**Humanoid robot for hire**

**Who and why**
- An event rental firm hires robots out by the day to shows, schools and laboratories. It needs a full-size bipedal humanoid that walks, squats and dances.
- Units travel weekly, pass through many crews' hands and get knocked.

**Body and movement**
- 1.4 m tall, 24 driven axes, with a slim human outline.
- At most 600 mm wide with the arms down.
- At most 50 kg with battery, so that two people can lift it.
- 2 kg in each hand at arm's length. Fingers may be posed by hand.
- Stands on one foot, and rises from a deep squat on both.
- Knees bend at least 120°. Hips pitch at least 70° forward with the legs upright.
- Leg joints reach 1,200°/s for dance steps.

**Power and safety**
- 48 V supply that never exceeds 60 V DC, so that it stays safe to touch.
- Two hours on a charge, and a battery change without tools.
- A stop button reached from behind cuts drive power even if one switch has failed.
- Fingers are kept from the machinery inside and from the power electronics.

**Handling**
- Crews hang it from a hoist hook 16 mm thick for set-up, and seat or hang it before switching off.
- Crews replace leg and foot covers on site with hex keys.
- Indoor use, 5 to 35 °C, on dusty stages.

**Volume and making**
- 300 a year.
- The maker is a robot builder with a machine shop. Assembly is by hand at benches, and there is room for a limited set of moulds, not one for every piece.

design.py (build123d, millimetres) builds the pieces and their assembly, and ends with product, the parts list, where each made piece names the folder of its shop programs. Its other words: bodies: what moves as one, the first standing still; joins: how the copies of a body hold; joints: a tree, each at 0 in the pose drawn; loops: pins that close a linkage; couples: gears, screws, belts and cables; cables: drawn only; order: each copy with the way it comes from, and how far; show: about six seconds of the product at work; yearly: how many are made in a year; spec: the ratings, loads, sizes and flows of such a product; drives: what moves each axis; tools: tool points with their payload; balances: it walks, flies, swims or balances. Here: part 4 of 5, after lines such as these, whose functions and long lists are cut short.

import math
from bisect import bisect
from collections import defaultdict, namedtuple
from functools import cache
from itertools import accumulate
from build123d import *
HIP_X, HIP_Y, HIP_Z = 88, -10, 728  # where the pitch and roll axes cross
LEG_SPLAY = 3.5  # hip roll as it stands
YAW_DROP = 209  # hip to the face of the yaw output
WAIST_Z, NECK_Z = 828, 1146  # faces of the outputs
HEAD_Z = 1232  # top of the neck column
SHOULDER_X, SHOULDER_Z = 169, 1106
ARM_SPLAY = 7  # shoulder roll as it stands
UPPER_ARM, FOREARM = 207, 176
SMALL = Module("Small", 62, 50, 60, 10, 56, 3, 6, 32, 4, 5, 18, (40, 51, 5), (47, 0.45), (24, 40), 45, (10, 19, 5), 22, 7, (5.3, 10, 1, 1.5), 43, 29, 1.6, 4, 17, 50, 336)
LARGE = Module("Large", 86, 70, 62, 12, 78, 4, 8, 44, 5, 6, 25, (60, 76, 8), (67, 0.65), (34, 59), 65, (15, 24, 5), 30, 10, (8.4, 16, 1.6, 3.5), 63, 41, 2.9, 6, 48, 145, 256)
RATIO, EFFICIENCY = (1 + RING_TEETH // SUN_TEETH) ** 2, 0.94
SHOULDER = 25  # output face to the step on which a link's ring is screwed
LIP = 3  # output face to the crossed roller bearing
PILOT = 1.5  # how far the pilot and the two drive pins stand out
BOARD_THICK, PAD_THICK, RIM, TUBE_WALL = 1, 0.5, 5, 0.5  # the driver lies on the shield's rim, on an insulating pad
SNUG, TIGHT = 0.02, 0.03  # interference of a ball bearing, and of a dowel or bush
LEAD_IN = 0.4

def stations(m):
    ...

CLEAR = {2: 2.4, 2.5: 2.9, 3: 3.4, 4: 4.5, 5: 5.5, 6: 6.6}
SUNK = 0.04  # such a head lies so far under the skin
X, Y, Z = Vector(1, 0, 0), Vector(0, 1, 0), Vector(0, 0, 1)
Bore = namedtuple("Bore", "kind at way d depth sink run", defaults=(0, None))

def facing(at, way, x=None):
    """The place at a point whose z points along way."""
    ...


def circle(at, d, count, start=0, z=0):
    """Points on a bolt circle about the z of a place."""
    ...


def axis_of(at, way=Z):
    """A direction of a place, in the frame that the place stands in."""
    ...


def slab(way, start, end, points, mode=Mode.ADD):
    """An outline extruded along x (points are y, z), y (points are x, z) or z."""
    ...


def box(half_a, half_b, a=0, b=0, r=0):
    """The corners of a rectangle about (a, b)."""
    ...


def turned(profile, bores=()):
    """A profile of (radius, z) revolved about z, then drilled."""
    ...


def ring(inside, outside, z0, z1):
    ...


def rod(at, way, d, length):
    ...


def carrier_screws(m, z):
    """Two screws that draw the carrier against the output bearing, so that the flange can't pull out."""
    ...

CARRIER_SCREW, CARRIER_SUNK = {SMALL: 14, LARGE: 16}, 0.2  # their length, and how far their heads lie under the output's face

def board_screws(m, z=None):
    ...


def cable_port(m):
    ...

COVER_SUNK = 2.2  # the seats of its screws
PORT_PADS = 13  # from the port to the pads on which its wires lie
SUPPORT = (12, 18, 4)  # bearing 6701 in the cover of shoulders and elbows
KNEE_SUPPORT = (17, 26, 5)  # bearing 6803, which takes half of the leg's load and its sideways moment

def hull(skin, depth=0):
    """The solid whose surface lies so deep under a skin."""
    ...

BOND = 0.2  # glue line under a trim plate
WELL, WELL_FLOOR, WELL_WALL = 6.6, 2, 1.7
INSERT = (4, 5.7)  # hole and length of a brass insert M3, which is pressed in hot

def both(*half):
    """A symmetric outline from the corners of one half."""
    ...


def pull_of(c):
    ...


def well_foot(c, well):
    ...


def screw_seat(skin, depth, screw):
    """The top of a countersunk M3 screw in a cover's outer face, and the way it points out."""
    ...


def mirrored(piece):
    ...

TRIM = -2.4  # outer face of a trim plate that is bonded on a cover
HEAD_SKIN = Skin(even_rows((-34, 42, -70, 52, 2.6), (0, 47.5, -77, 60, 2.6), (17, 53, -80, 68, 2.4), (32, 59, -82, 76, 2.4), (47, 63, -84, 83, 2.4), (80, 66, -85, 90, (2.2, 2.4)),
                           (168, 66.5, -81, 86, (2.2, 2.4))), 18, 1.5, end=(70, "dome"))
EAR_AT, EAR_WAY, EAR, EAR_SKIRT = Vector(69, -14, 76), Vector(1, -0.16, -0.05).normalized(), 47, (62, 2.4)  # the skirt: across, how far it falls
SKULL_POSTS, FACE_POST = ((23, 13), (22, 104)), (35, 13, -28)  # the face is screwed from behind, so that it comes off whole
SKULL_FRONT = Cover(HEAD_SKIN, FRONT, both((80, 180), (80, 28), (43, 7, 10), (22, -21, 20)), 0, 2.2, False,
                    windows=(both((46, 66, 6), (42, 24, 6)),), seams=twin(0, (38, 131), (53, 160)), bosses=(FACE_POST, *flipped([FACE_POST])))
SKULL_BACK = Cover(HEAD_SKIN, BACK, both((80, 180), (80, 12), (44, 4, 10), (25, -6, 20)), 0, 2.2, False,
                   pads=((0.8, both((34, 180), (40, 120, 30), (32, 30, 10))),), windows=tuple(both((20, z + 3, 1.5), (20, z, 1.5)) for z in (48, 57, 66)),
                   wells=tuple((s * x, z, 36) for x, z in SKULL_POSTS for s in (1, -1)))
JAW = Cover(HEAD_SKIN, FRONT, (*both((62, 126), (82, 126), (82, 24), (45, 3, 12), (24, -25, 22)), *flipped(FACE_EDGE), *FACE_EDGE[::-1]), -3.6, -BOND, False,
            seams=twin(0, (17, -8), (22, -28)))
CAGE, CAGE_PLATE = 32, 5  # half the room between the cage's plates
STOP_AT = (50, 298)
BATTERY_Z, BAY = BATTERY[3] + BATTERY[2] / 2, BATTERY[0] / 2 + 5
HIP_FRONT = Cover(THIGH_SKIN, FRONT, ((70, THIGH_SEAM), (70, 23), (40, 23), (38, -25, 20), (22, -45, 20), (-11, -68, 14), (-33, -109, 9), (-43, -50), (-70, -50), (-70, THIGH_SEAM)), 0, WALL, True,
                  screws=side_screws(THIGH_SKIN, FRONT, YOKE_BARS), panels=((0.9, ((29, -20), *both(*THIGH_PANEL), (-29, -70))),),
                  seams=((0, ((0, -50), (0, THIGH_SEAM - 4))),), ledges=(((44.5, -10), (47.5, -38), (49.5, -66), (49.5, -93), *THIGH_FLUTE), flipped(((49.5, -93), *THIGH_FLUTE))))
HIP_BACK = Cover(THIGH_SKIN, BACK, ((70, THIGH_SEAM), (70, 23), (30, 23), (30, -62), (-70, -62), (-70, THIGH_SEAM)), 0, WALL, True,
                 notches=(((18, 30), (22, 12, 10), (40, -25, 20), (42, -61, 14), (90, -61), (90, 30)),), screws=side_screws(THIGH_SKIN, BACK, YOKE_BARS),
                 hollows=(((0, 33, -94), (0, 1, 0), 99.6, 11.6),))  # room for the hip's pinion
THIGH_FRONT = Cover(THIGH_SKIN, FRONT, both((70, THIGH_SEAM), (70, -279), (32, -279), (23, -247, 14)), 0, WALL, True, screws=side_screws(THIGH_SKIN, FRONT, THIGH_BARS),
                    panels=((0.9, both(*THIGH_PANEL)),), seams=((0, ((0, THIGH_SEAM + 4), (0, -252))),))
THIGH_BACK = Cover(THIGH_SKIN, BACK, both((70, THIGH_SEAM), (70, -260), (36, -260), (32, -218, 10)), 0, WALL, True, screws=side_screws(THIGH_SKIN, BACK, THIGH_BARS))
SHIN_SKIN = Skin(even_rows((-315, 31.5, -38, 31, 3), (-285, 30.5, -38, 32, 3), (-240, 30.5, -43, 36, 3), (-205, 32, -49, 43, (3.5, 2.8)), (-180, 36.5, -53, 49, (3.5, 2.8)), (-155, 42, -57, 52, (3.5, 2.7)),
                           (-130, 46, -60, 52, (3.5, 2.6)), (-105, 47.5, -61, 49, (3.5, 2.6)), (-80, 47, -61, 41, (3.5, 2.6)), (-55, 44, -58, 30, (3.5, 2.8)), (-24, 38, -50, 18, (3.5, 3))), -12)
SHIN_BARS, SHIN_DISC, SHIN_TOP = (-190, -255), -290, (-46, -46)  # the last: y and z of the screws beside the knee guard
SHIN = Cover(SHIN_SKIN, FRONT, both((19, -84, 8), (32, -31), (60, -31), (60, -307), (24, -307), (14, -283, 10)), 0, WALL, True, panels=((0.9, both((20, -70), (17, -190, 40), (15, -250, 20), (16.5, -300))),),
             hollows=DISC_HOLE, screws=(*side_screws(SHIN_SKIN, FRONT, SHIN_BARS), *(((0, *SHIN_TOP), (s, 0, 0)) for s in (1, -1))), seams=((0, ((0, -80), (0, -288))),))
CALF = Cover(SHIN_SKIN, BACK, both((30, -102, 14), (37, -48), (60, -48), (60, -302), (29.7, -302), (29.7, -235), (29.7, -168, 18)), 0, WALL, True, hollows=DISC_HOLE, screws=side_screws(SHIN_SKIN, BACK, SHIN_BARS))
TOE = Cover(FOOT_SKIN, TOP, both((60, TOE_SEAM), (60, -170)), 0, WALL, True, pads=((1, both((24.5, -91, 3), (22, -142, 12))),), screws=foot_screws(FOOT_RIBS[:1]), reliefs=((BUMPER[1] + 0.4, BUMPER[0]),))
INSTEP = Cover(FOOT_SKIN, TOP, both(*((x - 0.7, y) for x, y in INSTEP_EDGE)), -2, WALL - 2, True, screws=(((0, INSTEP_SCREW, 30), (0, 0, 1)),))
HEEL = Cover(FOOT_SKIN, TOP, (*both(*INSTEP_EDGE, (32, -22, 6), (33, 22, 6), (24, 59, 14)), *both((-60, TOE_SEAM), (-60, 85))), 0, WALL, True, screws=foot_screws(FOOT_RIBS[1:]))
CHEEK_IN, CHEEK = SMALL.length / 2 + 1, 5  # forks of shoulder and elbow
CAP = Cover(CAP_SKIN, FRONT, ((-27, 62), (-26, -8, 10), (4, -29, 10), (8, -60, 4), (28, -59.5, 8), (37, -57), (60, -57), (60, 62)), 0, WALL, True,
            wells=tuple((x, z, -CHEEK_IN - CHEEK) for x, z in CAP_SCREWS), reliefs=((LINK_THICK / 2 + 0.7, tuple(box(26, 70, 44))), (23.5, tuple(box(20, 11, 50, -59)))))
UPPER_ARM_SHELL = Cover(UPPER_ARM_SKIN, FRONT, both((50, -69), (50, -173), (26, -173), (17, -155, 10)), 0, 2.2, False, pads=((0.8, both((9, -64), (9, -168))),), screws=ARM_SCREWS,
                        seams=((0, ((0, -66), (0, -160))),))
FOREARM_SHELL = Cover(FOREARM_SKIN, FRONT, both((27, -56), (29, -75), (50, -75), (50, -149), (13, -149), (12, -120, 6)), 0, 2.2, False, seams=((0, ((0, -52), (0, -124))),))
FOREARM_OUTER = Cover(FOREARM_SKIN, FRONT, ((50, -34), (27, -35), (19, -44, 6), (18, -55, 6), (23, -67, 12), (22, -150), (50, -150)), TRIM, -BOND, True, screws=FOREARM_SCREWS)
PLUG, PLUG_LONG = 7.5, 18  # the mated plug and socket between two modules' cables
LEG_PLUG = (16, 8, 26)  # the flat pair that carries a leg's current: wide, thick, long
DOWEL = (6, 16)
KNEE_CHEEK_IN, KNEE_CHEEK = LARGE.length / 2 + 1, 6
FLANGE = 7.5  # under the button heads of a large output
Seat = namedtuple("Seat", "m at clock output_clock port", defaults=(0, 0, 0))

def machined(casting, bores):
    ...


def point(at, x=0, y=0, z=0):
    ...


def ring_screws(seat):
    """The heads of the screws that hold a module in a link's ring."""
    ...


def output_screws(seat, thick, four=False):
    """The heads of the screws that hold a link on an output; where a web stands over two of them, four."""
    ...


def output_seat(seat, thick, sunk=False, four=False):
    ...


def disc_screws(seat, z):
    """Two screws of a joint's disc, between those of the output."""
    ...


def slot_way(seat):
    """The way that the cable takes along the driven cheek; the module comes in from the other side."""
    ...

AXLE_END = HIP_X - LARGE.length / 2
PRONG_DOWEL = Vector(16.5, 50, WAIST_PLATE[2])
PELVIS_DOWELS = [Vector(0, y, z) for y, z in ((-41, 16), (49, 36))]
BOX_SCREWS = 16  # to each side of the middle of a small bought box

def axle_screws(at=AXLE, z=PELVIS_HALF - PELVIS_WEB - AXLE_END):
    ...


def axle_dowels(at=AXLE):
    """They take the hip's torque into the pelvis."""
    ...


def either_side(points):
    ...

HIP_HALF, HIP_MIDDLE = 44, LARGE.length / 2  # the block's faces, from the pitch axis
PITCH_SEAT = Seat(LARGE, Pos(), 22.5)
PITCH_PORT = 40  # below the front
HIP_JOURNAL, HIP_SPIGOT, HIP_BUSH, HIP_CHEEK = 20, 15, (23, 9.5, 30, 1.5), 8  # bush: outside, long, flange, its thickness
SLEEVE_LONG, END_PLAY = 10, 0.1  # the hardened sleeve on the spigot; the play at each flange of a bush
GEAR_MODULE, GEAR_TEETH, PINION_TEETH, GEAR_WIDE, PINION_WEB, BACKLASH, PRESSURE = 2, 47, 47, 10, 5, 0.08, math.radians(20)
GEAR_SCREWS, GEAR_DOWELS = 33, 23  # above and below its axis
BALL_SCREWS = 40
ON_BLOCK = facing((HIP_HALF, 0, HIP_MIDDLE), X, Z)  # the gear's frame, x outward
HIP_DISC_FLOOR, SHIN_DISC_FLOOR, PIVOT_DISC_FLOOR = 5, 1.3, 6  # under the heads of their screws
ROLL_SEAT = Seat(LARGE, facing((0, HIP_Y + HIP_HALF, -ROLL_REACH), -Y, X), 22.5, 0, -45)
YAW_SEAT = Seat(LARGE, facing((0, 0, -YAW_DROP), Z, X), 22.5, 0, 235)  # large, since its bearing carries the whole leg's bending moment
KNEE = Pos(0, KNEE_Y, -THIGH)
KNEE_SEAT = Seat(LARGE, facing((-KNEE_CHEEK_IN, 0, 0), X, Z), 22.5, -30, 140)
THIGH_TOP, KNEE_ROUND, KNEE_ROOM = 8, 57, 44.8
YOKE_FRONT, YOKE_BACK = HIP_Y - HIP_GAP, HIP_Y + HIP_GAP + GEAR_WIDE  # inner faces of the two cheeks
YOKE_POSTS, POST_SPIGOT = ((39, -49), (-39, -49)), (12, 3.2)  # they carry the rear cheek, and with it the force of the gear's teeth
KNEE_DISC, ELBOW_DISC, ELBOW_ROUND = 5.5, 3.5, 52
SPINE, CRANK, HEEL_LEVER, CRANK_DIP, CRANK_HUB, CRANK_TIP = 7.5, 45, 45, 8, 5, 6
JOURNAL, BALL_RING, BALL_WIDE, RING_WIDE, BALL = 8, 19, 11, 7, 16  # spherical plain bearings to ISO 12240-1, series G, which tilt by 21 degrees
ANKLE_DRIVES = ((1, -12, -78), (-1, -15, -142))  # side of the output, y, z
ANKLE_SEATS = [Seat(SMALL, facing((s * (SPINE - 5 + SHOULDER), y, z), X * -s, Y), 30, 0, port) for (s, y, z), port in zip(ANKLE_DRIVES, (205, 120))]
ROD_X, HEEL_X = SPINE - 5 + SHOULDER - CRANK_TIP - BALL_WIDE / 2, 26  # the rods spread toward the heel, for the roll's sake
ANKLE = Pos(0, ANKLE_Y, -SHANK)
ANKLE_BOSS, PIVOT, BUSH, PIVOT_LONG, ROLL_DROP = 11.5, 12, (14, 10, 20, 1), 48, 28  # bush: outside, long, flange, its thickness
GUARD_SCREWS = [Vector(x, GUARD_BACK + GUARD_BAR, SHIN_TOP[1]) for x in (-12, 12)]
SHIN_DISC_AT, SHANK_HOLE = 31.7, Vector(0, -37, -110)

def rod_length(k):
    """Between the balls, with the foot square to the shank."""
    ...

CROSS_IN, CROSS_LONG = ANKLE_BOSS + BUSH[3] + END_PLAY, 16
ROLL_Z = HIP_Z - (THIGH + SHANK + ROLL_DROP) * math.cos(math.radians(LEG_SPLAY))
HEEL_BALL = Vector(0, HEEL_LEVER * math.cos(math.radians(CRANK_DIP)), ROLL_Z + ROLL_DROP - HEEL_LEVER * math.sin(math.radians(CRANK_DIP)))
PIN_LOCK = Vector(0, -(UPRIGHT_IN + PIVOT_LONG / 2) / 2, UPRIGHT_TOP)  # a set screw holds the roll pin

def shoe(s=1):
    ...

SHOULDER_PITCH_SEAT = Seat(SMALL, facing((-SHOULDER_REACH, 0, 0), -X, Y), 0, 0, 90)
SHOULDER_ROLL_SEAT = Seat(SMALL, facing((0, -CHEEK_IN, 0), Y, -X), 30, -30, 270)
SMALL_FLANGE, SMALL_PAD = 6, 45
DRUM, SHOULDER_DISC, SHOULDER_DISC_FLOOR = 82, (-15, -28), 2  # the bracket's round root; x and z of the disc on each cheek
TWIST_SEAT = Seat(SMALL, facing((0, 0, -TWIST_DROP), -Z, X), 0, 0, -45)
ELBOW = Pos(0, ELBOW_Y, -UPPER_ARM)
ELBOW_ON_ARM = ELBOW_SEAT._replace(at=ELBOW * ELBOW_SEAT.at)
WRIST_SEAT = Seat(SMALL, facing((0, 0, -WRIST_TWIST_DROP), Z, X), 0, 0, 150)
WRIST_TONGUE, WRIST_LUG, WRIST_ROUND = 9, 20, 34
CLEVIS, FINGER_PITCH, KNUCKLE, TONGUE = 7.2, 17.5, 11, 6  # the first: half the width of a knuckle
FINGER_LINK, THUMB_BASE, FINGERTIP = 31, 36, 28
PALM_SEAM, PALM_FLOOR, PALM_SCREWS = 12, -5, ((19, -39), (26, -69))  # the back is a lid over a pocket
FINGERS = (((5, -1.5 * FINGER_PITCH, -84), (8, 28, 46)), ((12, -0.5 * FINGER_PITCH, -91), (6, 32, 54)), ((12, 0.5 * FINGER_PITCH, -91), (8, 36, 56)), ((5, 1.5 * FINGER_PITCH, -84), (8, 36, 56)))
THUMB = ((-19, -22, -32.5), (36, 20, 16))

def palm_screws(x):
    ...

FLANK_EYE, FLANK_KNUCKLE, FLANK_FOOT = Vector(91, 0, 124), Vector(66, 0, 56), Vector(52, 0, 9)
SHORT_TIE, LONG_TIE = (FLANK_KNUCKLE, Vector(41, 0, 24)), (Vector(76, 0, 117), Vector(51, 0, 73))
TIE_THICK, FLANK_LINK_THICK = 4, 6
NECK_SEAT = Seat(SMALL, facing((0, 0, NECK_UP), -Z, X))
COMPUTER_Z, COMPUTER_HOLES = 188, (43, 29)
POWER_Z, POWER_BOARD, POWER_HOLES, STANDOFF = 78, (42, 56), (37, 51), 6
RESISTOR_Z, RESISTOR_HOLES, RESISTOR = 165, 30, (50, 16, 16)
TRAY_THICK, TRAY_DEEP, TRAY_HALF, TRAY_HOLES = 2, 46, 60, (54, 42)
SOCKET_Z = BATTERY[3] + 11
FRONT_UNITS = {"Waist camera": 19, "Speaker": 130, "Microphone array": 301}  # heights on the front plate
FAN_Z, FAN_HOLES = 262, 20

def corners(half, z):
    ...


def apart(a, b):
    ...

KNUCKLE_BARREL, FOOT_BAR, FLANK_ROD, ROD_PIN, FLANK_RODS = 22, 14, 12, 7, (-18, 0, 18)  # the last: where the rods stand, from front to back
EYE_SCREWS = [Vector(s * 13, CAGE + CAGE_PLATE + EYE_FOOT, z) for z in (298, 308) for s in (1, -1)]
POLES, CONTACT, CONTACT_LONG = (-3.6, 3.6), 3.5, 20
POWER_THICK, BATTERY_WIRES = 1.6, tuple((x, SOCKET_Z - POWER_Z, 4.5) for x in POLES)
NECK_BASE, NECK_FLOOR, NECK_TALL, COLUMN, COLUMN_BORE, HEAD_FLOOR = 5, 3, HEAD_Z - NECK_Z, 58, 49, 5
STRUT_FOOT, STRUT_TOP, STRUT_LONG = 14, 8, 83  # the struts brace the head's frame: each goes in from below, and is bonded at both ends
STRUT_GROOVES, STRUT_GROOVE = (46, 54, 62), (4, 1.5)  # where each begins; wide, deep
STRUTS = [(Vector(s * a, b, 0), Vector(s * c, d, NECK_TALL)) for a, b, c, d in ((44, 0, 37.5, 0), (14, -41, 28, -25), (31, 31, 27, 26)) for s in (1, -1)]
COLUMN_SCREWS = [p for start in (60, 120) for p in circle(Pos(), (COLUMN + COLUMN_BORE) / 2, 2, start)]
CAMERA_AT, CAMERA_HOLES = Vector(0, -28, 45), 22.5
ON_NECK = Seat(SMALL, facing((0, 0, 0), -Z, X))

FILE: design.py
def neck_base_profile():
    return [(SMALL.pilot / 2, 0, -LEAD_IN), (54, 0, -0.5), (54, NECK_BASE, -1.5), (SMALL.pilot / 2, NECK_BASE)]


def neck_base_bores():
    return [*output_seat(ON_NECK, NECK_BASE)[2:], *(Bore("drill", foot - (way := (top - foot).normalized()) * 2.5, way, STRUT_FOOT + 0.1, NECK_BASE + 5.5) for foot, top in STRUTS)]


def make_neck_base():
    return turned(neck_base_profile(), neck_base_bores())


NECK_GROOVES, NECK_GROOVE = range(16, 72, 9), (4, 2.5)  # where each begins; wide, deep


def neck_column_profile():
    r, (wide, deep) = COLUMN / 2, NECK_GROOVE
    ribs = [p for z in NECK_GROOVES for p in ((r, z), (r - deep, z), (r - deep, z + wide), (r, z + wide))]
    return [(6, NECK_BASE), (r, NECK_BASE, -0.5), *ribs, (r, NECK_TALL, -0.5), (COLUMN_BORE / 2, NECK_TALL), (COLUMN_BORE / 2, NECK_BASE + NECK_FLOOR), (6, NECK_BASE + NECK_FLOOR)]


def neck_column_bores():
    return [*(Bore("drill", p, Z, CLEAR[4], NECK_FLOOR + 0.5) for p in circle(Pos(), SMALL.circle, 6, 0, NECK_BASE)), *(Bore("tap", p + Z * NECK_TALL, -Z, 3, 7) for p in COLUMN_SCREWS)]


def make_neck_column():
    return turned(neck_column_profile(), neck_column_bores())


def neck_strut_profile():
    r, (wide, deep) = STRUT_FOOT / 2, STRUT_GROOVE
    ribs = [p for z in STRUT_GROOVES for p in ((r, z), (r - deep, z), (r - deep, z + wide), (r, z + wide))]
    return [(0, 2), (r, 2), *ribs, (r, STRUT_LONG, -2), (STRUT_TOP / 2, STRUT_LONG), (STRUT_TOP / 2, STRUT_LONG + 8, -LEAD_IN), (0, STRUT_LONG + 8)]


@cache
def make_neck_strut():
    return turned(neck_strut_profile())


@cache
def head_frame_casting():
    (face_x, face_z, front), back = FACE_POST, SKULL_BACK.wells[0][2]
    with BuildPart() as frame:
        add(rod((0, 0, 0), Z, 88, HEAD_FLOOR))
        slab(Y, -2.5, 2.5, both((face_x - 1, 1), (face_x - 1, face_z), (31, face_z + 10), (30, SKULL_POSTS[1][1] + 7, 8)))
        slab(Y, -2.5, 2.5, both((12, HEAD_FLOOR), (12, 30, 8)), Mode.SUBTRACT)
        slab(Y, -2.5, 2.5, both((16, 60, 6), (14, 96, 6)), Mode.SUBTRACT)
        for s in (1, -1):
            add([rod((s * x, -2.5, z), Y, 8, back + 2.5) for x, z in SKULL_POSTS])
            add([rod((s * face_x, front, face_z), Y, 8, 2.5 - front), rod(CAMERA_AT + X * s * CAMERA_HOLES, Y, 8, 2.5 - CAMERA_AT.Y)])
    return frame.part


def head_frame_bores():
    return [Bore("drill", Vector(0, 0, 0), Z, 12, HEAD_FLOOR + 0.5), *(Bore("drill", p, Z, CLEAR[3], HEAD_FLOOR + 0.5) for p in COLUMN_SCREWS),
            *(Bore("drill", top - Z * NECK_TALL - (way := (top - foot).normalized()) * 1.5, way, STRUT_TOP + 0.1, HEAD_FLOOR + 3) for foot, top in STRUTS),
            *(Bore("drill", p, Y, CLEAR[3], 3 - p.Y) for p in either_side([well_foot(SKULL_FRONT, FACE_POST), CAMERA_AT + X * CAMERA_HOLES])),
            *(Bore("tap", well_foot(SKULL_BACK, w), -Y, 3, 7) for w in SKULL_BACK.wells)]


@cache
def make_insert():
    return ring(3, INSERT[0] + 2 * TIGHT, 0, INSERT[1])


def make_head_frame():
    return machined(head_frame_casting(), head_frame_bores())


def make_depth_camera():
    with BuildPart() as camera:
        slab(Z, 0, 25, box(45, 12.5, r=12))
        add([rod((x, 0, 24), Z, 9, 1) for x in (-30, -5, 12, 30)], mode=Mode.SUBTRACT)
        add([rod((x, 0, 0), Z, 3, 5.5) for x in (-CAMERA_HOLES, CAMERA_HOLES)], mode=Mode.SUBTRACT)
    return camera.part


EAR_RING = (38, 43, 1)  # inside, outside, thick


@cache
def ear_casting():
    """z runs outward from its face. Its back lies on the jaw frame, into which its skirt runs out."""
    across, fall = EAR_SKIRT
    with BuildPart() as ear:
        add(turned([(0, -12), (across / 2, -12), (across / 2, -fall), (EAR / 2, 0), (EAR_RING[0] / 2 - 2, 0), (EAR_RING[0] / 2 - 8, 0.8), (0, 0.8)]))
        add(ear_place().inverse() * hull(HEAD_SKIN, JAW.outer - BOND), mode=Mode.SUBTRACT)
        add(ring(EAR_RING[0] - 0.3, EAR_RING[1] + 0.3, -EAR_RING[2], 0), mode=Mode.SUBTRACT)
    return ear.part


def ear_place(s=1):
    way = Vector(s * EAR_WAY.X, EAR_WAY.Y, EAR_WAY.Z)
    return facing((s * EAR_AT.X, EAR_AT.Y, EAR_AT.Z), way, Z.cross(way))


def make_left_ear():
    return machined(ear_casting(), [])


def make_right_ear():
    return mirrored(ear_casting())


@cache
def make_ear_ring():
    return ring(EAR_RING[0], EAR_RING[1], -EAR_RING[2], 0)


# ---------------------------------------------------------------- Putting it together
PLACES, BODIES = defaultdict(list), defaultdict(list)
ORDER, JOINS, JOINTS, COUPLES, DRIVES, LOOPS, CABLES = [], [], [], [], [], [], []


def numbers(vector):
    return [round(v, 5) for v in vector]


def copy_of(piece, at, body):
    """Places a copy on a body, and gives its name."""
    PLACES[piece].append(at)
    BODIES[body].append(name := f"{piece}-{len(PLACES[piece])}")
    return name


def join(one, other, how):
    JOINS.append([one, other, how])


class Bench:
    """What is built aside as one group, step by step."""

    def __init__(self, name):
        self.name, self.steps = name, []

    def step(self, copies, way=None, travel=80, path=None):
        move = {"path": [numbers(p) for p in path]} if path else {"from": numbers(way), "travel": travel} if way else {}
        self.steps.append({"put": copies, **move})
        return copies

    def put(self, piece, at, body, way=None, travel=80, path=None):
        return self.step([copy_of(piece, at, body)], way, travel, path)[0]

    def mount(self, other, way=None, travel=80, path=None):
        ORDER.append({"group": other.name, "steps": other.steps})
        self.step(["@" + other.name], way, travel, path)

    def screw(self, size, points, way, body, path=None):
        """Screws that come from way; points are the seats of their heads."""
        return self.step([copy_of(f"Screw {size}", facing(p, way), body) for p in points], way, float(size.split("x")[-1]) + 2, path)


def hinge(name, on, moves, at, way, span=None, **words):
    JOINTS.append({"name": name, "type": "hinge", "on": on, "moves": moves, "at": numbers(at), "axis": numbers(way), **({"range": list(span)} if span else {}), **words})


Drive = namedtuple("Drive", "name bench seat held turning cover")


def placed(frame, seat):
    return seat._replace(at=frame * seat.at)


def drive(name, seat, output, held, turning, way, span, rides=False, rear="Blind grommet", after=None, axis=None, anchor="", port=""):
    """A driven hinge with its module, built aside. seat holds the housing on the body held, output the flange on the body turning.
    rides: the housing moves, and the output stands on the link before. rear: what sits in the middle of its cover.
    after: where other joints stand while it runs through its whole range. axis: what the controller moves by it, if that is another joint.
    anchor, port: what is moulded on its two cables, if not the usual; None where no cable ends behind the tube."""
    m, at, out = seat.m, seat.at, output.at * Rot(0, 0, output.output_clock)
    z, inside, back, rotor, size = stations(m), at * Rot(0, 0, seat.port), axis_of(at), f"{name} rotor", m.name
    bench, motor, output, lid = (Bench(f"{name} {part}") for part in ("module", "motor set", "output set", "cover set"))
    hinge(name, *((turning, held) if rides else (held, turning)), at.position, way, span, **({"after": after} if after else {}))

    shield = motor.put(f"{size} shield", inside, held)
    join(winding := motor.put(f"{size} stator", at, held, -back, 25), shield, "glue")
    balls = [motor.step([copy_of(f"{size} rotor bearing {part}", at * Pos(0, 0, z.bearings + k * m.ball[2]), body) for part, body in (("inner", rotor), ("outer", held))], -back, 20) for k in (1, 0)]
    shaft = motor.put(f"{size} rotor shaft", at, rotor, back, 30)
    for inner, outer in balls:
        join(inner, shaft, "press")
        join(outer, shield, "glue")
    join(bell := motor.put(f"{size} rotor", at, rotor, -back, 25), shaft, "glue")
    join(motor.put(f"{size} encoder rotor disc", at, rotor, back, 15), shaft, "glue")
    join(motor.put(f"{size} encoder board", inside, held, back, 15), shield, "glue")

    flange = output.put(f"{size} flange", out, turning)
    rollers = output.step([copy_of(f"{size} output bearing inner", at * Pos(0, 0, LIP), turning), copy_of(f"{size} output bearing outer", at * Pos(0, 0, LIP), held)], back, 20)
    tube = output.put(f"{size} cable tube", at, turning, back, 20)
    join(rollers[0], flange, "glue")
    join(tube, flange, "glue")
    join(output.put(f"{size} tube bush", at * Pos(0, 0, m.bush[3]), turning, -back, 10), flange, "glue")

    housing = bench.put(f"{size} housing", at * Rot(0, 0, seat.clock), held)
    bench.mount(motor, back, 40)
    join(shield, housing, "glue")
    gears = bench.step([copy_of(f"{size} ring gear", at * Rot(0, 0, seat.clock), held), copy_of(f"{size} planet carrier", out, turning), copy_of(f"{size} sun gear", at, rotor)], -back, 35)
    join(gears[0], housing, "glue")
    join(gears[2], shaft, "glue")
    bench.mount(output, -back, 65)
    bench.screw(f"ISO10642 M{m.screw}x{CARRIER_SCREW[m]}", [point(out, *p) for p in carrier_screws(m, CARRIER_SUNK)], -back, turning)
    join(rollers[1], housing, "glue")
    bench.put(f"{size} lock ring", at, held, -back, 10)
    join(bench.put(f"{size} encoder output disc", at, turning, back, 15), tube, "glue")
    if anchor is not None:
        join(bench.put(anchor or f"{size} cable anchor", inside, held, back, 15), shield, "glue")
    bench.put(f"{size} thermal pad", inside * Pos(0, 0, z.board - PAD_THICK), held, back, 10)
    bench.put(f"{size} driver board", inside * Pos(0, 0, z.board), held, back, 10)
    bench.step([copy_of("Driver spacer", inside * Pos(p + Z * BOARD_THICK), held) for p in board_screws(m)], back, 8)

    cover, wide = ("Knee module cover", KNEE_SUPPORT[2]) if rear == "Knee bearing" else (f"{size} cover", SUPPORT[2])
    cap, middle = lid.put(cover, inside, held), at * Pos(0, 0, m.length - wide)
    lid.put(port or f"{size} port grommet", inside, held, -back, 12)
    if rear == "Knee bearing":
        join(cap, housing, "press")
    if rear in ("Support bearing", "Knee bearing"):
        join(lid.step([copy_of(f"{rear} inner", middle, turning), copy_of(f"{rear} outer", middle, held)], back, 10)[1], cap, "press")
    else:
        join(lid.put(rear, middle, held, back, 10), cap, "glue")

    hinge(rotor, held, rotor, at.position, back)
    COUPLES.append({"follows": rotor, "drive": name, "ratio": round(way.dot(back)) * (-RATIO if rides else RATIO), "between": [gears[2], gears[1]], "unit": True})
    DRIVES.append({"joint": name, "by": [winding, bell], "rated": m.rated, "peak": m.peak, "speed": 6 * m.rpm, "brake": False, **(axis or {})})
    return Drive(name, bench, seat, held, turning, lid)


def seat_module(bench, d, screw="ISO4762 M3x16", aside=None):
    """A module goes into its link's ring from the output's side, and is screwed from the other. aside: the way that things come from, where the room behind it is short."""
    back = axis_of(d.seat.at)
    bench.mount(d.bench, -back, 45)
    bench.screw("ISO4762 M4x20" if d.seat.m is LARGE else screw, ring_screws(d.seat), back, d.held, aside and [back * 43, aside])
    close_module(bench, d, aside)


def close_module(bench, d, aside=None):
    """Its cover goes on once the cable has passed the link's ring."""
    m, back = d.seat.m, axis_of(d.seat.at)
    path = aside and [back * 8.6, aside]
    bench.mount(d.cover, back, 15, path)
    bench.screw("ISO4762 M2x5", [point(d.seat.at * Rot(0, 0, d.seat.port), *p) for p in board_screws(m, m.length - COVER_SUNK)], back, d.held, path)


def close_fork(bench, d, fork, seat, cheek, disc=None):
    """The support pin, the output's screws, and a disc over each."""
    m, z, far = seat.m, axis_of(seat.at), seat.m.length + 2 + cheek
    join(bench.put("Knee pin" if m is LARGE else "Arm pin", facing(point(seat.at, z=far), -z), d.turning, z, 15), fork, "glue")
    bench.screw("ISO10642 M5x16" if m is LARGE else "ISO10642 M4x12", output_screws(seat, cheek), -z, d.turning)
    for face, way in ((-cheek, -z), (far, z)) if disc else ():
        (piece, thick, screw), holes = disc, disc_screws(seat, face)
        bench.put(piece, facing(point(seat.at, z=face), way, holes[0] - holes[1]), d.turning, way, 10)
        bench.screw(screw, [p + way * thick for p in holes], way, d.turning)


def fit_cover(bench, piece, c, frame, body, trims=(), well_screw="ISO7380 M3x8", mirror=1, how="glue", path=None):
    """A cover, with the trim plates that are bonded on it, and its screws. mirror -1: the mirrored piece."""
    def seen(v):
        return Vector(mirror * v.X, v.Y, v.Z)

    pull = axis_of(frame, pull_of(c))
    if trims:
        group = Bench(f"{piece} {len(PLACES[piece]) + 1} trimmed")
        shell = group.put(piece, frame, body)
        for trim, way in trims:
            join(group.put(trim, frame, body, pull * way, 60), shell, how)
        bench.mount(group, pull, 130)
    else:
        shell = bench.put(piece, frame, body, pull, 130, path)
    if c.wells:
        bench.screw(well_screw, [point(frame, *seen(well_foot(c, w) + pull_of(c) * WELL_FLOOR)) for w in c.wells], pull, body)
    return shell


def side_screws_in(bench, c, frame, body, size="ISO10642 M3x8", top=0, mirror=1):
    """Countersunk screws, each square to the skin."""
    for seat in (screw_seat(c.skin, top, s) for s in c.screws):
        p, n = (Vector(mirror * v.X, v.Y, v.Z) for v in seat)
        bench.screw(size, [point(frame, *(p - n * SUNK))], axis_of(frame, n), body)


def cable(*points, d=SMALL.cable):
    """points: (body, frame, place, direction)."""
    CABLES.append({"d": d, "finish": "black rubber", "through": [[body, numbers(point(frame, *p)), numbers(axis_of(frame, Vector(way).normalized()))] for body, frame, p, way in points]})


def plugged(bench, body, frame, at, way, out, wide=None, piece="Cable plug"):
    """A cable's way through the plug and socket that part it. out: the side that they are reached from. wide: the way that a leg's flat plug is wide."""
    at, way = Vector(at), Vector(way).normalized()
    piece, long = ("Leg plug", LEG_PLUG[2]) if wide else (piece, PLUG_LONG)
    bench.put(piece, frame * facing(at, way, wide and wide - way * wide.dot(way)), body, axis_of(frame, Vector(out).normalized()), 30)
    return [(body, frame, at + way * s * long / 2, way) for s in (-1, 1)]


def by_tube(d, sense):
    """A cable's way through a module's tube and its anchor, straight into the middle pads of the driver (sense 1), or from them (-1)."""
    m = d.seat.m
    return [(body, d.seat.at, (0, 0, z), (0, 0, sense)) for body, z in ((d.turning, m.bush[3]), (d.held, stations(m).rear), (d.held, stations(m).board))][::sense]


def by_port(d, sense, size=None):
    """The same through the port in the side of its cover, to the pads on which its wires lie."""
    m = d.seat.m
    (x, _, z), lying = cable_port(m), stations(m).board + BOARD_THICK + (size or m.cable) / 2
    return [(d.held, d.seat.at * Rot(0, 0, d.seat.port), p, (-sense, 0, 0)) for p in ((x + 1.2, 0, z), (x - 4.5, 0, z), (x - PORT_PADS, 0, lying))][::sense]


def by_rear(d, sense, off=(0, 0)):
    """The same through the grommet in the middle of its cover, straight into the middle pads."""
    m = d.seat.m
    return [(d.held, d.seat.at, (*off, z), (0, 0, -sense)) for z in (m.length, stations(m).board + BOARD_THICK)][::sense]


PELVIS, TORSO, NECK, HEAD = (Pos(0, 0, z) for z in (HIP_Z, WAIST_Z, NECK_Z, HEAD_Z))
BATTERY_BAY = TORSO * facing((0, CAGE + CAGE_PLATE, BATTERY_Z), Y, -X)
HALF_TURN = Rot(0, 0, 180)
SIDES = {1: "left", -1: "right"}
HIP_SPREAD, HIP_LIFT = 90 - LEG_SPLAY, -25  # the roll at which a hip has all of its pitch, and the pitch at which it has most of its roll


def crank_angle(seat, ball, length):
    """Where a crank stands when its rod reaches the heel's ball."""
    to = point(seat.at.inverse(), *ball) - Z * (CRANK_TIP + BALL_WIDE / 2)
    across, aim = math.hypot(to.X, to.Y), math.atan2(to.Y, to.X)
    swing = math.acos((CRANK**2 + to.length**2 - length**2) / (2 * CRANK * across))
    return math.degrees(aim - math.copysign(swing, aim))


def build_foot(side, frame, ankle):
    foot, cross, turned_out = f"{SIDES[side]} foot", f"{SIDES[side]} ankle cross", frame * shoe(side)
    bench, inner = Bench(foot), Bench(cross)
    block = inner.put("Ankle cross", ankle, cross)
    for s in (1, -1):
        join(inner.put("Bush", ankle * facing((0, s * CROSS_LONG, -ROLL_DROP), Y * -s), cross, Y * s, 12), block, "press")
    plate = bench.put(f"{SIDES[side].title()} foot frame", frame, foot)
    join(bench.put("Sole", turned_out, foot, -Z, 10), plate, "glue")
    bench.mount(inner, Z, 60)
    bench.put("Ankle pin", frame * facing((0, 0, ROLL_Z), Y), foot, -Y, 75)
    bench.screw("ISO4026 M3x5", [point(frame, *PIN_LOCK)], Z, foot)
    for piece, c in (("Heel cover", HEEL), ("Toe cap", TOE), ("Instep cover", INSTEP)):
        fit_cover(bench, piece, c, turned_out, foot)
        side_screws_in(bench, c, turned_out, foot, top=c.outer)
    join(bench.put("Heel bar", frame * facing(HEEL_BALL, X), foot, X, 50), plate, "glue")
    return bench


def build_shank(s, knee, knee_drive):
    """From the knee down, with the foot."""
    side, ankle = SIDES[s], knee * ANKLE
    shank, foot, cross, across = f"{side} shank", f"{side} foot", f"{side} ankle cross", axis_of(knee, X)
    sole = Pos(point(ankle, z=-ROLL_DROP).X, ankle.position.Y, 0)
    hinge(f"{side} ankle pitch", shank, cross, ankle.position, across, (-39, 39))
    hinge(f"{side} ankle roll", cross, foot, point(ankle, z=-ROLL_DROP), Y * s, (-15 - LEG_SPLAY, 15 - LEG_SPLAY))

    bench = Bench(shank)
    frame = bench.put("Shank frame", knee, shank)
    for i in (1, -1):
        join(bench.put("Bush", ankle * facing((i * ANKLE_BOSS, 0, 0), X * -i), shank, across * i, 12), frame, "press")
    bench.put("Knee guard", knee, shank, -Y, 30)
    bench.screw("ISO7380 M3x16", [point(knee, *p) for p in GUARD_SCREWS], Y, shank)
    seat_module(bench, knee_drive)
    drives, links = [], []
    for k, (level, axis, other) in enumerate((("upper", "pitch", "roll"), ("lower", "roll", "pitch"))):
        seat, i, crank = placed(knee, ANKLE_SEATS[k]), ANKLE_DRIVES[k][0], f"{side} {level} crank"
        heel = point(sole, *(HEEL_BALL + X * i * HEEL_X))
        output = Seat(SMALL, seat.at * Rot(0, 0, crank_angle(seat, heel, rod_length(k))), 0, 30)
        lever = (HEEL_LEVER, HEEL_X)[k] / CRANK  # both modules work each axis: the pitch on the heel's lever, the roll on half the heel bar
        rating = {"rated": round(2 * lever * SMALL.rated), "peak": round(2 * lever * SMALL.peak), "speed": round(6 * SMALL.rpm / lever)}
        drives.append(drive(crank, seat, output, shank, crank, across, None, rear=("Blind grommet", "Rear grommet")[k], anchor=None,
                            axis={"joint": f"{side} ankle {axis}", "with": f"{side} ankle {other}", **rating}))
        seat_module(bench, drives[k], "ISO7380 M3x16")
        links.append((level, i, crank, output, heel))

    bench.mount(build_foot(s, sole, ankle), -axis_of(knee), 50)
    bench.put("Ankle pin", ankle * facing((0, 0, 0), X), cross, across, 55)
    for way in (across, -across):
        bench.put("Pivot disc", facing(ankle.position + way * (PIVOT_LONG / 2 + 0.2), way), cross, way, 10)
        bench.screw("ISO7380 M5x14", [ankle.position + way * (PIVOT_LONG / 2 + 0.2 + PIVOT_DISC_FLOOR)], way, cross)

    for k, (level, i, crank, output, heel) in reversed(list(enumerate(links))):
        body, top = f"{side} {level} rod", point(output.at, CRANK, 0, CRANK_TIP + BALL_WIDE / 2)
        link, up = Bench(body), (top - heel).normalized()
        flat = (across - up * across.dot(up)) * i
        bar = link.put(("Long rod", "Short rod")[k], facing(heel, flat, up), body)
        for at, on, pin in ((top, crank, across), (heel, foot, X)):
            join(link.step([copy_of("Rod bearing outer", facing(at, flat), body), copy_of("Rod bearing inner", facing(at, pin), on)], flat, 15)[0], bar, "press")
        JOINTS.append({"name": body, "type": "ball", "on": crank, "moves": body, "at": numbers(top), "axis": numbers(up)})
        LOOPS.append({"between": [body, foot], "at": numbers(heel), "axis": numbers(X), "type": "ball"})
        bench.mount(link, path=[X * i * (BALL_WIDE + 1), Y * 60])
        bench.screw("ISO7380 M5x8", [heel + X * i * BALL_WIDE / 2], X * i, foot)
        bench.put("Crank", output.at, crank, across * i, 25)
        bench.screw("ISO10642 M4x12", output_screws(output, CRANK_HUB), across * i, crank)
        bench.screw("ISO7380 M5x8", [top - across * i * BALL_WIDE / 2], across * -i, crank)

    upper, lower = drives
    cable(*by_port(knee_drive, -1, SMALL.cable), (shank, knee, (23, -33, -42), (0, -0.3, -1)), (shank, knee, (23, -37, -56), (0, -0.7, -1)),
          *plugged(bench, shank, knee, (23, -48.5, -86), -Z, X), (shank, knee, (26, -37, -110), (0.1, 0.7, -0.7)), *by_port(lower, 1))
    cable(*by_rear(lower, -1), (shank, knee, (38.5, -19, -132), (0, -0.3, 1)), (shank, knee, (32, -30, -117), (-0.7, -0.5, 0.5)), (shank, knee, SHANK_HOLE + X * SPINE, -X), (shank, knee, SHANK_HOLE - X * SPINE, -X),
          *plugged(bench, shank, knee, (-19, -47, -88), (-0.1, -0.2, 1), -X), (shank, knee, (-24, -48, -69), (-0.3, 0.6, 1)), *by_port(upper, 1))
    return bench


def pinion_place(s, leg):
    """The roll module's output, turned so that a gap of the pinion meets a tooth of the gear."""
    below = s * (90 - LEG_SPLAY)
    tooth = math.radians(180 + below * (1 + GEAR_TEETH / PINION_TEETH) - 180 / PINION_TEETH)
    return facing((leg * ROLL_SEAT.at).position, -Y, (X * math.cos(tooth) - Z * math.sin(tooth)) * s)


def build_hip_ball(s, hip, pitch):
    """The block with its gear, the pitch module and the cap over it."""
    block, on_block = f"{SIDES[s]} hip block", hip * ON_BLOCK
    bench = Bench(block)
    casting = bench.put("Hip block", hip, block)
    for i in (1, -1):
        join(bench.put("Dowel", on_block * Pos(0, i * GEAR_DOWELS, -DOWEL[1] / 2), block, Y, 12), casting, "press")
    join(bench.put("Hip sleeve", hip * facing((-HIP_HALF, 0, HIP_MIDDLE), -X), block, -Y, 15), casting, "glue")
    wheel = bench.put(f"{SIDES[s].title()} hip gear", on_block, block, Y, 15)
    bench.screw("ISO10642 M6x20", [point(on_block, 0, i * GEAR_SCREWS, GEAR_WIDE) for i in (1, -1)], Y, block)
    seat_module(bench, pitch)
    bench.put(f"{SIDES[s].title()} hip ball", Pos(point(hip, z=HIP_MIDDLE)), block, X * s, 60)
    bench.screw("ISO7380 M3x8", [point(hip, 0, i * BALL_SCREWS, SHOULDER + LARGE.ring + WELL_FLOOR) for i in (1, -1)], X * s, block)
    return bench, wheel

def build_leg(s):
    """A leg on its half of the pelvis."""
    side, Side = SIDES[s], SIDES[s].title()
    block, yoke, pinion, thigh, shank = (f"{side} {name}" for name in ("hip block", "hip yoke", "hip pinion", "thigh", "shank"))
    hip = PELVIS * facing((s * AXLE_END, HIP_Y, 0), X * s, Y)
    leg = Pos(s * HIP_X, 0, HIP_Z) * Rot(0, -s * LEG_SPLAY, 0)
    knee, across, up = leg * KNEE, axis_of(leg, X), axis_of(leg)
    arm_up, gearing = {f"{side} shoulder pitch": -160}, GEAR_TEETH / PINION_TEETH
    pitch = drive(f"{side} hip pitch", seat := placed(hip, PITCH_SEAT._replace(port=180 + s * PITCH_PORT)), seat, block, "pelvis", X, (-180, 140), True, after={**arm_up, f"{side} hip roll": HIP_SPREAD})
    hinge(f"{side} hip roll", block, yoke, point(leg, y=HIP_Y), Y * -s, (-15 - LEG_SPLAY, 130 - LEG_SPLAY), after={**arm_up, f"{side} hip pitch": HIP_LIFT})
    rating = {"rated": round(0.98 * gearing * LARGE.rated), "peak": round(0.98 * gearing * LARGE.peak), "speed": round(6 * LARGE.rpm / gearing)}
    roll = drive(pinion, placed(leg, ROLL_SEAT), output := Seat(LARGE, pinion_place(s, leg)), yoke, pinion, Y * -s, None, rear="Rear grommet", anchor=None, axis={"joint": f"{side} hip roll", **rating})
    yaw = drive(f"{side} hip yaw", seat := placed(leg, YAW_SEAT), seat, yoke, thigh, up * s, (-90, 230))
    bend = drive(f"{side} knee", seat := placed(knee, KNEE_SEAT), seat, shank, thigh, across, (-30, 137), True, "Knee bearing", port="Branch port grommet")

    bench, rear = Bench(f"{side} leg"), Bench(f"{side} hip cheek")
    frame = bench.put("Hip yoke", leg, yoke)
    join(bench.put("Hip bush", leg * facing(Y * YOKE_FRONT, -Y), yoke, Y, 12), frame, "press")
    bench.mount(yaw.bench, -up, 45)
    for way in (Y, -Y):
        bench.screw("ISO4762 M4x20", [p for p in ring_screws(yaw.seat) if p.dot(way) > 0], up, yoke, [up * 22, way * 90])
    close_module(bench, yaw, -Y * 90)
    seat_module(bench, roll)
    fork = bench.put("Thigh fork", leg, thigh, -up, 20)
    bench.screw("ISO7380 M5x16", output_screws(yaw.seat, THIGH_TOP), -up, thigh)
    ball, wheel = build_hip_ball(s, hip, pitch)
    bench.mount(ball, Y, 120)
    small = bench.put("Hip pinion", output.at, pinion, Y, 20)
    bench.screw("ISO7380 M5x14", output_screws(output, PINION_WEB), Y, pinion)
    COUPLES.append({"follows": pinion, "drive": f"{side} hip roll", "ratio": round(gearing, 5), "between": [small, wheel], "planet": True})
    cheek = rear.put("Hip cheek", leg * facing(Y * (YOKE_BACK + HIP_CHEEK), -Y, X), yoke)
    join(rear.put("Hip bush", leg * facing(Y * YOKE_BACK, Y), yoke, -Y, 12), cheek, "press")
    bench.mount(rear, Y, 20)
    bench.screw("ISO10642 M6x20", [point(leg, x, YOKE_BACK + HIP_CHEEK, z) for x, z in YOKE_POSTS], Y, yoke)
    bench.put("Hip disc", nose := hip * facing((-HIP_HALF - SLEEVE_LONG, 0, HIP_MIDDLE), -X), block, -Y, 15)
    bench.screw("ISO7380 M5x14", [point(nose, z=HIP_DISC_FLOOR)], -Y, block)
    axle = bench.put("Hip axle", hip, "pelvis", X * -s, 15)
    bench.screw("ISO7380 M5x16", output_screws(pitch.seat, FLANGE), X * -s, "pelvis")
    for p in axle_dowels():
        join(bench.put("Dowel", PELVIS * facing((s * (p.X - DOWEL[1] / 2), p.Y, p.Z), X * s), "pelvis", X * -s, 12), axle, "press")
    half = bench.put(f"{Side} pelvis half", PELVIS, "pelvis", X * -s, 15)
    bench.screw("ISO4762 M6x20", [point(PELVIS, s * p.X, p.Y, p.Z) for p in axle_screws()], X * -s, "pelvis")
    for p, way in ((Vector(s * PRONG_DOWEL.X, PRONG_DOWEL.Y, PRONG_DOWEL.Z), Z), *((p, X) for p in PELVIS_DOWELS if s < 0)):
        join(bench.put("Dowel", PELVIS * facing(p - way * DOWEL[1] / 2, way), "pelvis", way, 12), half, "press")
    bench.mount(build_shank(s, knee, bend), path=[across * (PILOT + 0.1), slot_way(bend.seat) * -80])
    close_fork(bench, bend, fork, bend.seat, KNEE_CHEEK, ("Knee disc", KNEE_DISC, "ISO10642 M3x10"))

    cable(*by_port(pitch, -1), (block, hip, (-36, -s * 31, HIP_MIDDLE + 21), (-0.3, -s, -0.8)), (yoke, leg, (s * 9, -50, -48), (-s * 0.3, 0, -1)), (yoke, leg, (s * 15, -45, -67), (s * 1.4, 0.7, -1)),
          *plugged(bench, yoke, leg, (s * 24, -48, -109), (-s * 0.4, -0.4, -1), -Y, X), (yoke, leg, (s, -59, -130), (-s, -0.2, 0.2)), (yoke, leg, (-s * 14, -56, -116), (-s * 0.2, 0.4, 1)), *by_rear(roll, 1), d=LARGE.cable)
    cable(*by_port(roll, -1), (yoke, leg, (27, -33, -132), (-0.5, -1, -0.6)), *plugged(bench, yoke, leg, (0, -42, -137), -X, -Y, Z), (yoke, leg, (-25, -40, -146), (-0.3, 0.4, -1)), *by_port(yaw, 1), d=LARGE.cable)
    cable(*by_tube(yaw, -1), (thigh, leg, (0, 0, -YAW_DROP - THIGH_TOP), -Z), *plugged(bench, thigh, leg, (-14, 8, -241), (-0.65, 0.3, -0.7), -Y, Y),
          (thigh, knee, (-35.2, 0, 39), -Z), (thigh, knee, (-35, 0, 17), -Z), (thigh, knee, (-37, 0, 9), (-0.1, 0, -1)), *by_tube(bend, 1), d=LARGE.cable)

    past_rods = [axis_of(knee, v) for v in (Y * 18, Vector(1.2 if s > 0 else -0.6, 0, 18), Y * 110)]  # the calf's flanks pass the rods higher up, where these lie closer together
    for piece, c, frame, body, mirror in (("Shin shell", SHIN, knee, shank, 1), ("Calf shell", CALF, knee, shank, 1), ("Thigh front", THIGH_FRONT, leg, thigh, 1), ("Thigh back", THIGH_BACK, leg, thigh, 1),
                                          (f"{Side} hip front", HIP_FRONT, leg, yoke, s), (f"{Side} hip back", HIP_BACK, leg, yoke, s)):
        fit_cover(bench, piece, c, frame, body, [(f"{Side} hip liner", -1)] * (c is HIP_FRONT), path=past_rods if c is CALF else None)
        side_screws_in(bench, c, frame, body, mirror=mirror)
    for way in (across, -across):
        face = point(knee, 0, SHIN_SKIN.mid, SHIN_DISC) + way * SHIN_DISC_AT
        bench.put("Shin disc", facing(face, way), shank, way, 10)
        bench.screw("ISO7380 M4x8", [face + way * SHIN_DISC_FLOOR], way, shank)
    return bench, pitch


def build_hand(s, frame):
    """frame: the wrist's."""
    side = SIDES[s]
    bench, body = Bench(f"{side} hand"), f"{side} hand"
    bench.put(f"{side.title()} palm", frame, body)
    bench.put("Hand back", back := frame * Rot(0, 0, 90 - 90 * s), body, axis_of(back, X), 15)
    bench.screw("ISO7380 M3x10", [point(back, *p) for p in palm_screws(PALM_SEAM + 5)], axis_of(back, X), body)
    for (x, y, z), angles in (FINGERS[1], FINGERS[2], FINGERS[0], FINGERS[3], THUMB):
        knuckle, out = Vector(s * x, y, z), math.copysign(1, y)
        first = ("Thumb base", THUMB_BASE) if angles is THUMB[1] else ("Finger link", FINGER_LINK)
        for (piece, length), angle in zip((first, ("Finger link", FINGER_LINK), ("Fingertip", FINGERTIP)), angles):
            at = Pos(knuckle) * Rot(0, s * angle, 0) * Rot(0, 0, 90 + 90 * out)
            link = bench.put(piece, frame * at, body, down := -axis_of(frame * at), 16)
            bench.screw("ISO4762 M3x10", [point(frame * at, y=-TONGUE / 2)], Y * out, body)
            if piece == "Finger link":
                join(bench.put("Finger sleeve", frame * at, body, down, 35), link, "glue")
            knuckle = point(at, z=-length)
    return bench


def build_arm(s):
    """An arm with its shoulder pitch module. Bracket and link of the right one are the left one's, turned round."""
    side = SIDES[s]
    bracket, link, upper, fore, hand = (f"{side} {name}" for name in ("shoulder", "shoulder link", "upper arm", "forearm", "hand"))
    shoulder = Pos(s * SHOULDER_X, 0, SHOULDER_Z)
    arm = shoulder * Rot(0, -s * ARM_SPLAY, 0)
    turned_round, forearm = Rot(0, 0, 90 - 90 * s), arm * Pos(0, 0, -UPPER_ARM)
    fork, swung, across, up = shoulder * turned_round, arm * turned_round, axis_of(arm, X), axis_of(arm)
    pitch = drive(f"{side} shoulder pitch", seat := placed(fork, SHOULDER_PITCH_SEAT), seat, "torso", bracket, X, (-170, 160))
    roll = drive(f"{side} shoulder roll", placed(swung, SHOULDER_ROLL_SEAT), on_fork := placed(fork, SHOULDER_ROLL_SEAT), link, bracket, Y * -s, (-35 - ARM_SPLAY, 135 - ARM_SPLAY), True, "Support bearing")
    twist = drive(f"{side} arm twist", seat := placed(arm, TWIST_SEAT), seat, upper, link, up * s, (-150, 150), True)
    elbow = drive(f"{side} elbow", seat := placed(arm, ELBOW_ON_ARM), seat, upper, fore, across, (-125, 42), rear="Support bearing")
    wrist = drive(f"{side} forearm twist", seat := placed(forearm, WRIST_SEAT), seat, fore, hand, up * s, (-150, 150), rear="Rear grommet", anchor=None, port="Blind port grommet")

    lower = Bench(fore)
    cheeks = lower.put("Elbow fork", forearm, fore)
    seat_module(lower, wrist)
    lower.put("Wrist stem", forearm, hand, -up, 15)
    lower.screw("ISO10642 M4x12", output_screws(wrist.seat, SMALL_FLANGE, True), -up, hand)
    lower.mount(build_hand(s, pivot := forearm * Pos(0, 0, -FOREARM)), -up, 40)
    for way, screw in ((across, "ISO7380 M5x25"), (-across, "ISO7380 M5x14")):
        lower.put("Wrist disc" if way.X * s > 0 else "Pivot disc", facing(pivot.position + way * WRIST_LUG, way), hand, way, 10)
        lower.screw(screw, [pivot.position + way * (WRIST_LUG + PIVOT_DISC_FLOOR)], way, hand)

    limb = Bench(upper)
    bone = limb.put("Upper arm frame", arm, upper)
    limb.mount(twist.bench, up, 45)
    for way in (across, -across):
        limb.screw("ISO4762 M3x16", [p for p in ring_screws(twist.seat) if (p - arm.position).dot(way) > 0], -up, upper, [-up * 18, way * 50])
    close_module(limb, twist, across * 80)
    seat_module(limb, elbow)
    join(limb.put("Elbow saddle", arm * ELBOW, upper, -Y, 40), bone, "glue")
    web = limb.put("Shoulder link", swung, link, up, 15)
    limb.screw("ISO10642 M4x12", output_screws(twist.seat, SMALL_FLANGE, True), up, link)
    join(limb.put("Shoulder shutter", swung, link, across * s, 20), web, "glue")
    seat_module(limb, roll)
    limb.mount(lower, path=[-across * (PILOT + 0.1), slot_way(elbow.seat) * 70])
    close_fork(limb, elbow, cheeks, elbow.seat, CHEEK, ("Elbow disc", ELBOW_DISC, "ISO10642 M3x8"))

    bench = Bench(f"{side} arm")
    bench.mount(pitch.bench)
    cheeks = bench.put("Shoulder bracket", fork, bracket, X * s, 15)
    bench.screw("ISO10642 M4x12", output_screws(pitch.seat, SMALL_FLANGE), X * s, bracket)
    bench.mount(limb, path=[Y * s * (PILOT + 0.1), slot_way(on_fork) * -70])
    close_fork(bench, roll, cheeks, on_fork, CHEEK)
    for way in (Y, -Y):
        face = point(fork, SHOULDER_DISC[0], 0, SHOULDER_DISC[1]) + way * (CHEEK_IN + CHEEK)
        bench.put("Shoulder disc", facing(face, way), bracket, way, 10)
        bench.screw("ISO7380 M4x8", [face + way * SHOULDER_DISC_FLOOR], way, bracket)

    cable(*by_tube(pitch, -1), (bracket, fork, (-42, 0, 0), X), *plugged(bench, bracket, fork, (-35.7, -17, 0), -Y, -Z), (bracket, fork, (-26, -33.5, 0), X),
          (bracket, fork, (-6, -37, 0), X), *by_tube(roll, 1))
    cable(*by_port(roll, -1), (link, swung, (0, 11, -37), (0, -1, -0.3)), *plugged(limb, link, swung, (0, -1, -56), -Z, Y), *by_tube(twist, 1))
    cable(*by_port(twist, -1), (upper, arm, (18.5, 26, -137.5), (-0.8, -0.1, -1)), *plugged(limb, upper, arm, (18, 19, -152.5), (0.2, -0.6, -1), Y), (upper, arm, (22, 0, -172.5), (0.1, -0.6, -1)), *by_port(elbow, 1))
    cable(*by_tube(elbow, -1), *((fore, forearm, p, way) for p, way in (((-35.5, -8.5, -6.5), (0.1, 0.2, -1)), ((-33.5, -7, -13), (0.1, 0.2, -1)), ((-33.5, -3.5, -26), (0.2, 0.2, -1)), ((-28.5, 3, -32.5), (0.5, 1, -0.1)))),
          *plugged(bench, fore, forearm, (-17, 13, -31.7), (1, 0.5, 0.05), Y), (fore, forearm, (1, 9, -30.5), (-0.2, -1, 0.2)), *by_rear(wrist, 1))

    for face, hand_of in ((Pos(), s), (HALF_TURN, -s)):
        outer, inner = "AB"[::hand_of]
        fit_cover(bench, "Forearm shell", FOREARM_SHELL, forearm * face, fore, [(f"Forearm outer {outer}", 1), (f"Forearm inner {inner}", 1)])
        for mirror in (1, -1):
            side_screws_in(bench, FOREARM_OUTER, forearm * face, fore, top=TRIM, mirror=mirror)
        fit_cover(bench, "Upper arm shell", UPPER_ARM_SHELL, arm * face, upper, [(f"Upper arm outer {outer}", 1), (f"Upper arm inner {inner}", 1)])
        side_screws_in(bench, UPPER_ARM_SHELL, arm * face, upper, "ISO10642 M3x10", TRIM)
        fit_cover(bench, f"Shoulder cap {outer}", CAP, shoulder * face, bracket, well_screw="ISO7380 M3x6", mirror=hand_of)
    return bench, pitch


def build_head():
    """Neck module, neck and head."""
    bench = Bench("head")
    neck = drive("neck", seat := placed(TORSO, NECK_SEAT), seat, "torso", "head", Z, (-35, 35), rear="Rear grommet", anchor=None)
    bench.mount(neck.bench)
    base, face = bench.put("Neck base", NECK, "head", Z, 15), Bench("face")
    bench.put("Neck column", NECK, "head", Z, 15)
    bench.screw("ISO7380 M4x14", output_screws(seat, NECK_BASE + NECK_FLOOR), Z, "head")
    frame = bench.put("Head frame", HEAD, "head", Z, 15)
    bench.screw("ISO7380 M3x10", [point(HEAD, p.X, p.Y, HEAD_FLOOR) for p in COLUMN_SCREWS], Z, "head", [Z * 130])
    for foot, top in STRUTS:
        way = (top - foot).normalized()
        join(strut := bench.put("Neck strut", NECK * facing(foot, way), "head", -way, STRUT_LONG + 12), base, "glue")
        join(strut, frame, "glue")
    bench.put("Depth camera", HEAD * facing(CAMERA_AT, -Y, X), "head", -Y, 15)
    bench.screw("ISO4762 M3x35", [point(HEAD, s * CAMERA_HOLES, 2.5, CAMERA_AT.Z) for s in (1, -1)], Y, "head")
    lead = plugged(bench, "head", HEAD, (0, -14, 20), (0, -0.6, 1), -Y, piece="Camera plug")

    skull, feet = face.put("Skull front", HEAD, "head"), [well_foot(SKULL_FRONT, boss) for boss in SKULL_FRONT.bosses]
    for p in feet:
        join(face.put("Threaded insert", HEAD * facing(p, -Y), "head", Y, 10), skull, "press")
    for panel in ("Visor", "Brow panel"):
        join(face.put(panel, HEAD, "head", -Y, 60), skull, "glue")
    join(jaw := face.put("Jaw frame", HEAD, "head", -Y, 120), skull, "glue")
    for s in SIDES:
        way = axis_of(ear_place(s))
        join(ear := face.put(f"{SIDES[s].title()} ear", HEAD * ear_place(s), "head", way, 20), jaw, "glue")
        join(face.put("Ear ring", HEAD * ear_place(s), "head", way, 10), ear, "glue")
    bench.mount(face, -Y, 130)
    bench.screw("ISO4762 M3x35", [point(HEAD, p.X, 2.5, p.Z) for p in feet], Y, "head")
    fit_cover(bench, "Skull back", SKULL_BACK, HEAD, "head")
    return bench, neck, lead


def eared_unit(bench, piece, at, body, parts=(), holes=BOX_SCREWS):
    bench.step([copy_of(piece, at, body), *parts], axis_of(at), 20)
    bench.screw("ISO7380 M3x8", [point(at, x, 0, 3) for x in (-holes, holes)], axis_of(at), body)


def on_cage(x, y, z):
    """A place on a face of one of the cage's plates, looking off it."""
    return TORSO * facing((x, y, z), Y * math.copysign(1, y) * (1 if abs(y) > CAGE else -1), X)


def build_cage_plate(s):
    """The back plate (s 1) or the front plate (-1), with what it carries."""
    outside, inside, name = s * (CAGE + CAGE_PLATE), s * CAGE, "Back" if s > 0 else "Front"
    bench = Bench(f"{name} plate set")
    bench.put(f"{name} plate", TORSO * facing((0, max(outside, inside), 0), -Y, X), "torso")
    bench.put("Motion computer" if s > 0 else "Vision computer", on_cage(0, inside, COMPUTER_Z), "torso", Y * -s, 20)
    bench.screw("ISO10642 M3x10", [point(TORSO, x, outside, z) for x, z in corners(COMPUTER_HOLES, COMPUTER_Z)], Y * s, "torso")
    if s > 0:
        bench.step([copy_of("Standoff", on_cage(x, inside, z), "torso") for x, z in corners(POWER_HOLES, POWER_Z)], -Y, 10)
        bench.put("Power board", on_cage(0, inside - STANDOFF, POWER_Z), "torso", -Y, 10)
        bench.screw("ISO7380 M3x6", [point(TORSO, x, inside - STANDOFF - POWER_THICK, z) for x, z in corners(POWER_HOLES, POWER_Z)], -Y, "torso")
        bench.put("Battery tray", BATTERY_BAY, "torso", Y, 10)
        bench.screw("ISO7380 M3x6", [point(TORSO, x, outside + TRAY_THICK, z) for x, z in corners(TRAY_HOLES, BATTERY_Z)], Y, "torso")
        eared_unit(bench, "Battery socket", on_cage(0, outside, SOCKET_Z), "torso", [copy_of("Battery contact", on_cage(x, outside, SOCKET_Z), "torso") for x in POLES])
        bench.put("Stop button", on_cage(STOP_AT[0], outside, STOP_AT[1]), "torso", Y, 10)
        bench.put("Lifting eye", TORSO, "torso", Y, 15)
        bench.screw("ISO7380 M5x10", [point(TORSO, *p) for p in EYE_SCREWS], Y, "torso")
    else:
        for piece, z in FRONT_UNITS.items():
            eared_unit(bench, piece, on_cage(0, outside, z), "torso")
        eared_unit(bench, "Brake resistor", on_cage(0, outside, RESISTOR_Z), "torso", holes=RESISTOR_HOLES)
        bench.put("Fan", on_cage(0, outside, FAN_Z), "torso", -Y, 10)
        bench.screw("ISO4762 M3x14", [point(TORSO, x, outside - 10, z) for x, z in corners((FAN_HOLES, FAN_HOLES), FAN_Z)[::3]], -Y, "torso")
    return bench


def flank_place(s, start, end, y):
    """The frame of a link on side s, with x from one of its pins to the other, and z looking off the cage's middle."""
    a, b = (Vector(s * p.X, y, p.Z) for p in (start, end))
    return TORSO * facing(a, Y * math.copysign(1, y), b - a)


def build_flank_rods(s):
    bench, foot = Bench(f"{SIDES[s]} flank rods"), flank_place(s, FLANK_FOOT, FLANK_KNUCKLE, 0)
    way, bar = axis_of(foot, X), bench.put("Flank foot", foot, "torso")
    rods = bench.step([copy_of("Flank rod", foot * facing((0, 0, y), X), "torso") for y in FLANK_RODS], way, 15)
    knuckle = bench.put("Flank knuckle", flank_place(s, FLANK_KNUCKLE, FLANK_FOOT, 0), "torso", way, 15)
    for strut in rods:
        join(strut, bar, "glue")
        join(strut, knuckle, "glue")
    return bench


def link_flanks(bench, face):
    """The links and ties on the back (1) or the front (-1) of the cage."""
    y, out = face * (CAGE + CAGE_PLATE), Y * face
    for s in SIDES:
        for piece, ends, screwed in (("Short tie", SHORT_TIE, SHORT_TIE[1:]), ("Long tie", LONG_TIE, LONG_TIE)):
            bench.put(piece, flank_place(s, *ends, y), "torso", out, 15)
            bench.screw("ISO7380 M4x8", [point(TORSO, s * p.X, y + face * TIE_THICK, p.Z) for p in screwed], out, "torso")
        bench.put("Flank link", link := flank_place(s, FLANK_EYE, FLANK_KNUCKLE, y), "torso", out, 15)
        for screw, x in (("ISO7380 M5x25", 0), ("ISO7380 M5x20", apart(FLANK_EYE, FLANK_KNUCKLE))):
            bench.screw(screw, [point(link, x, 0, TIE_THICK + FLANK_LINK_THICK)], out, "torso")
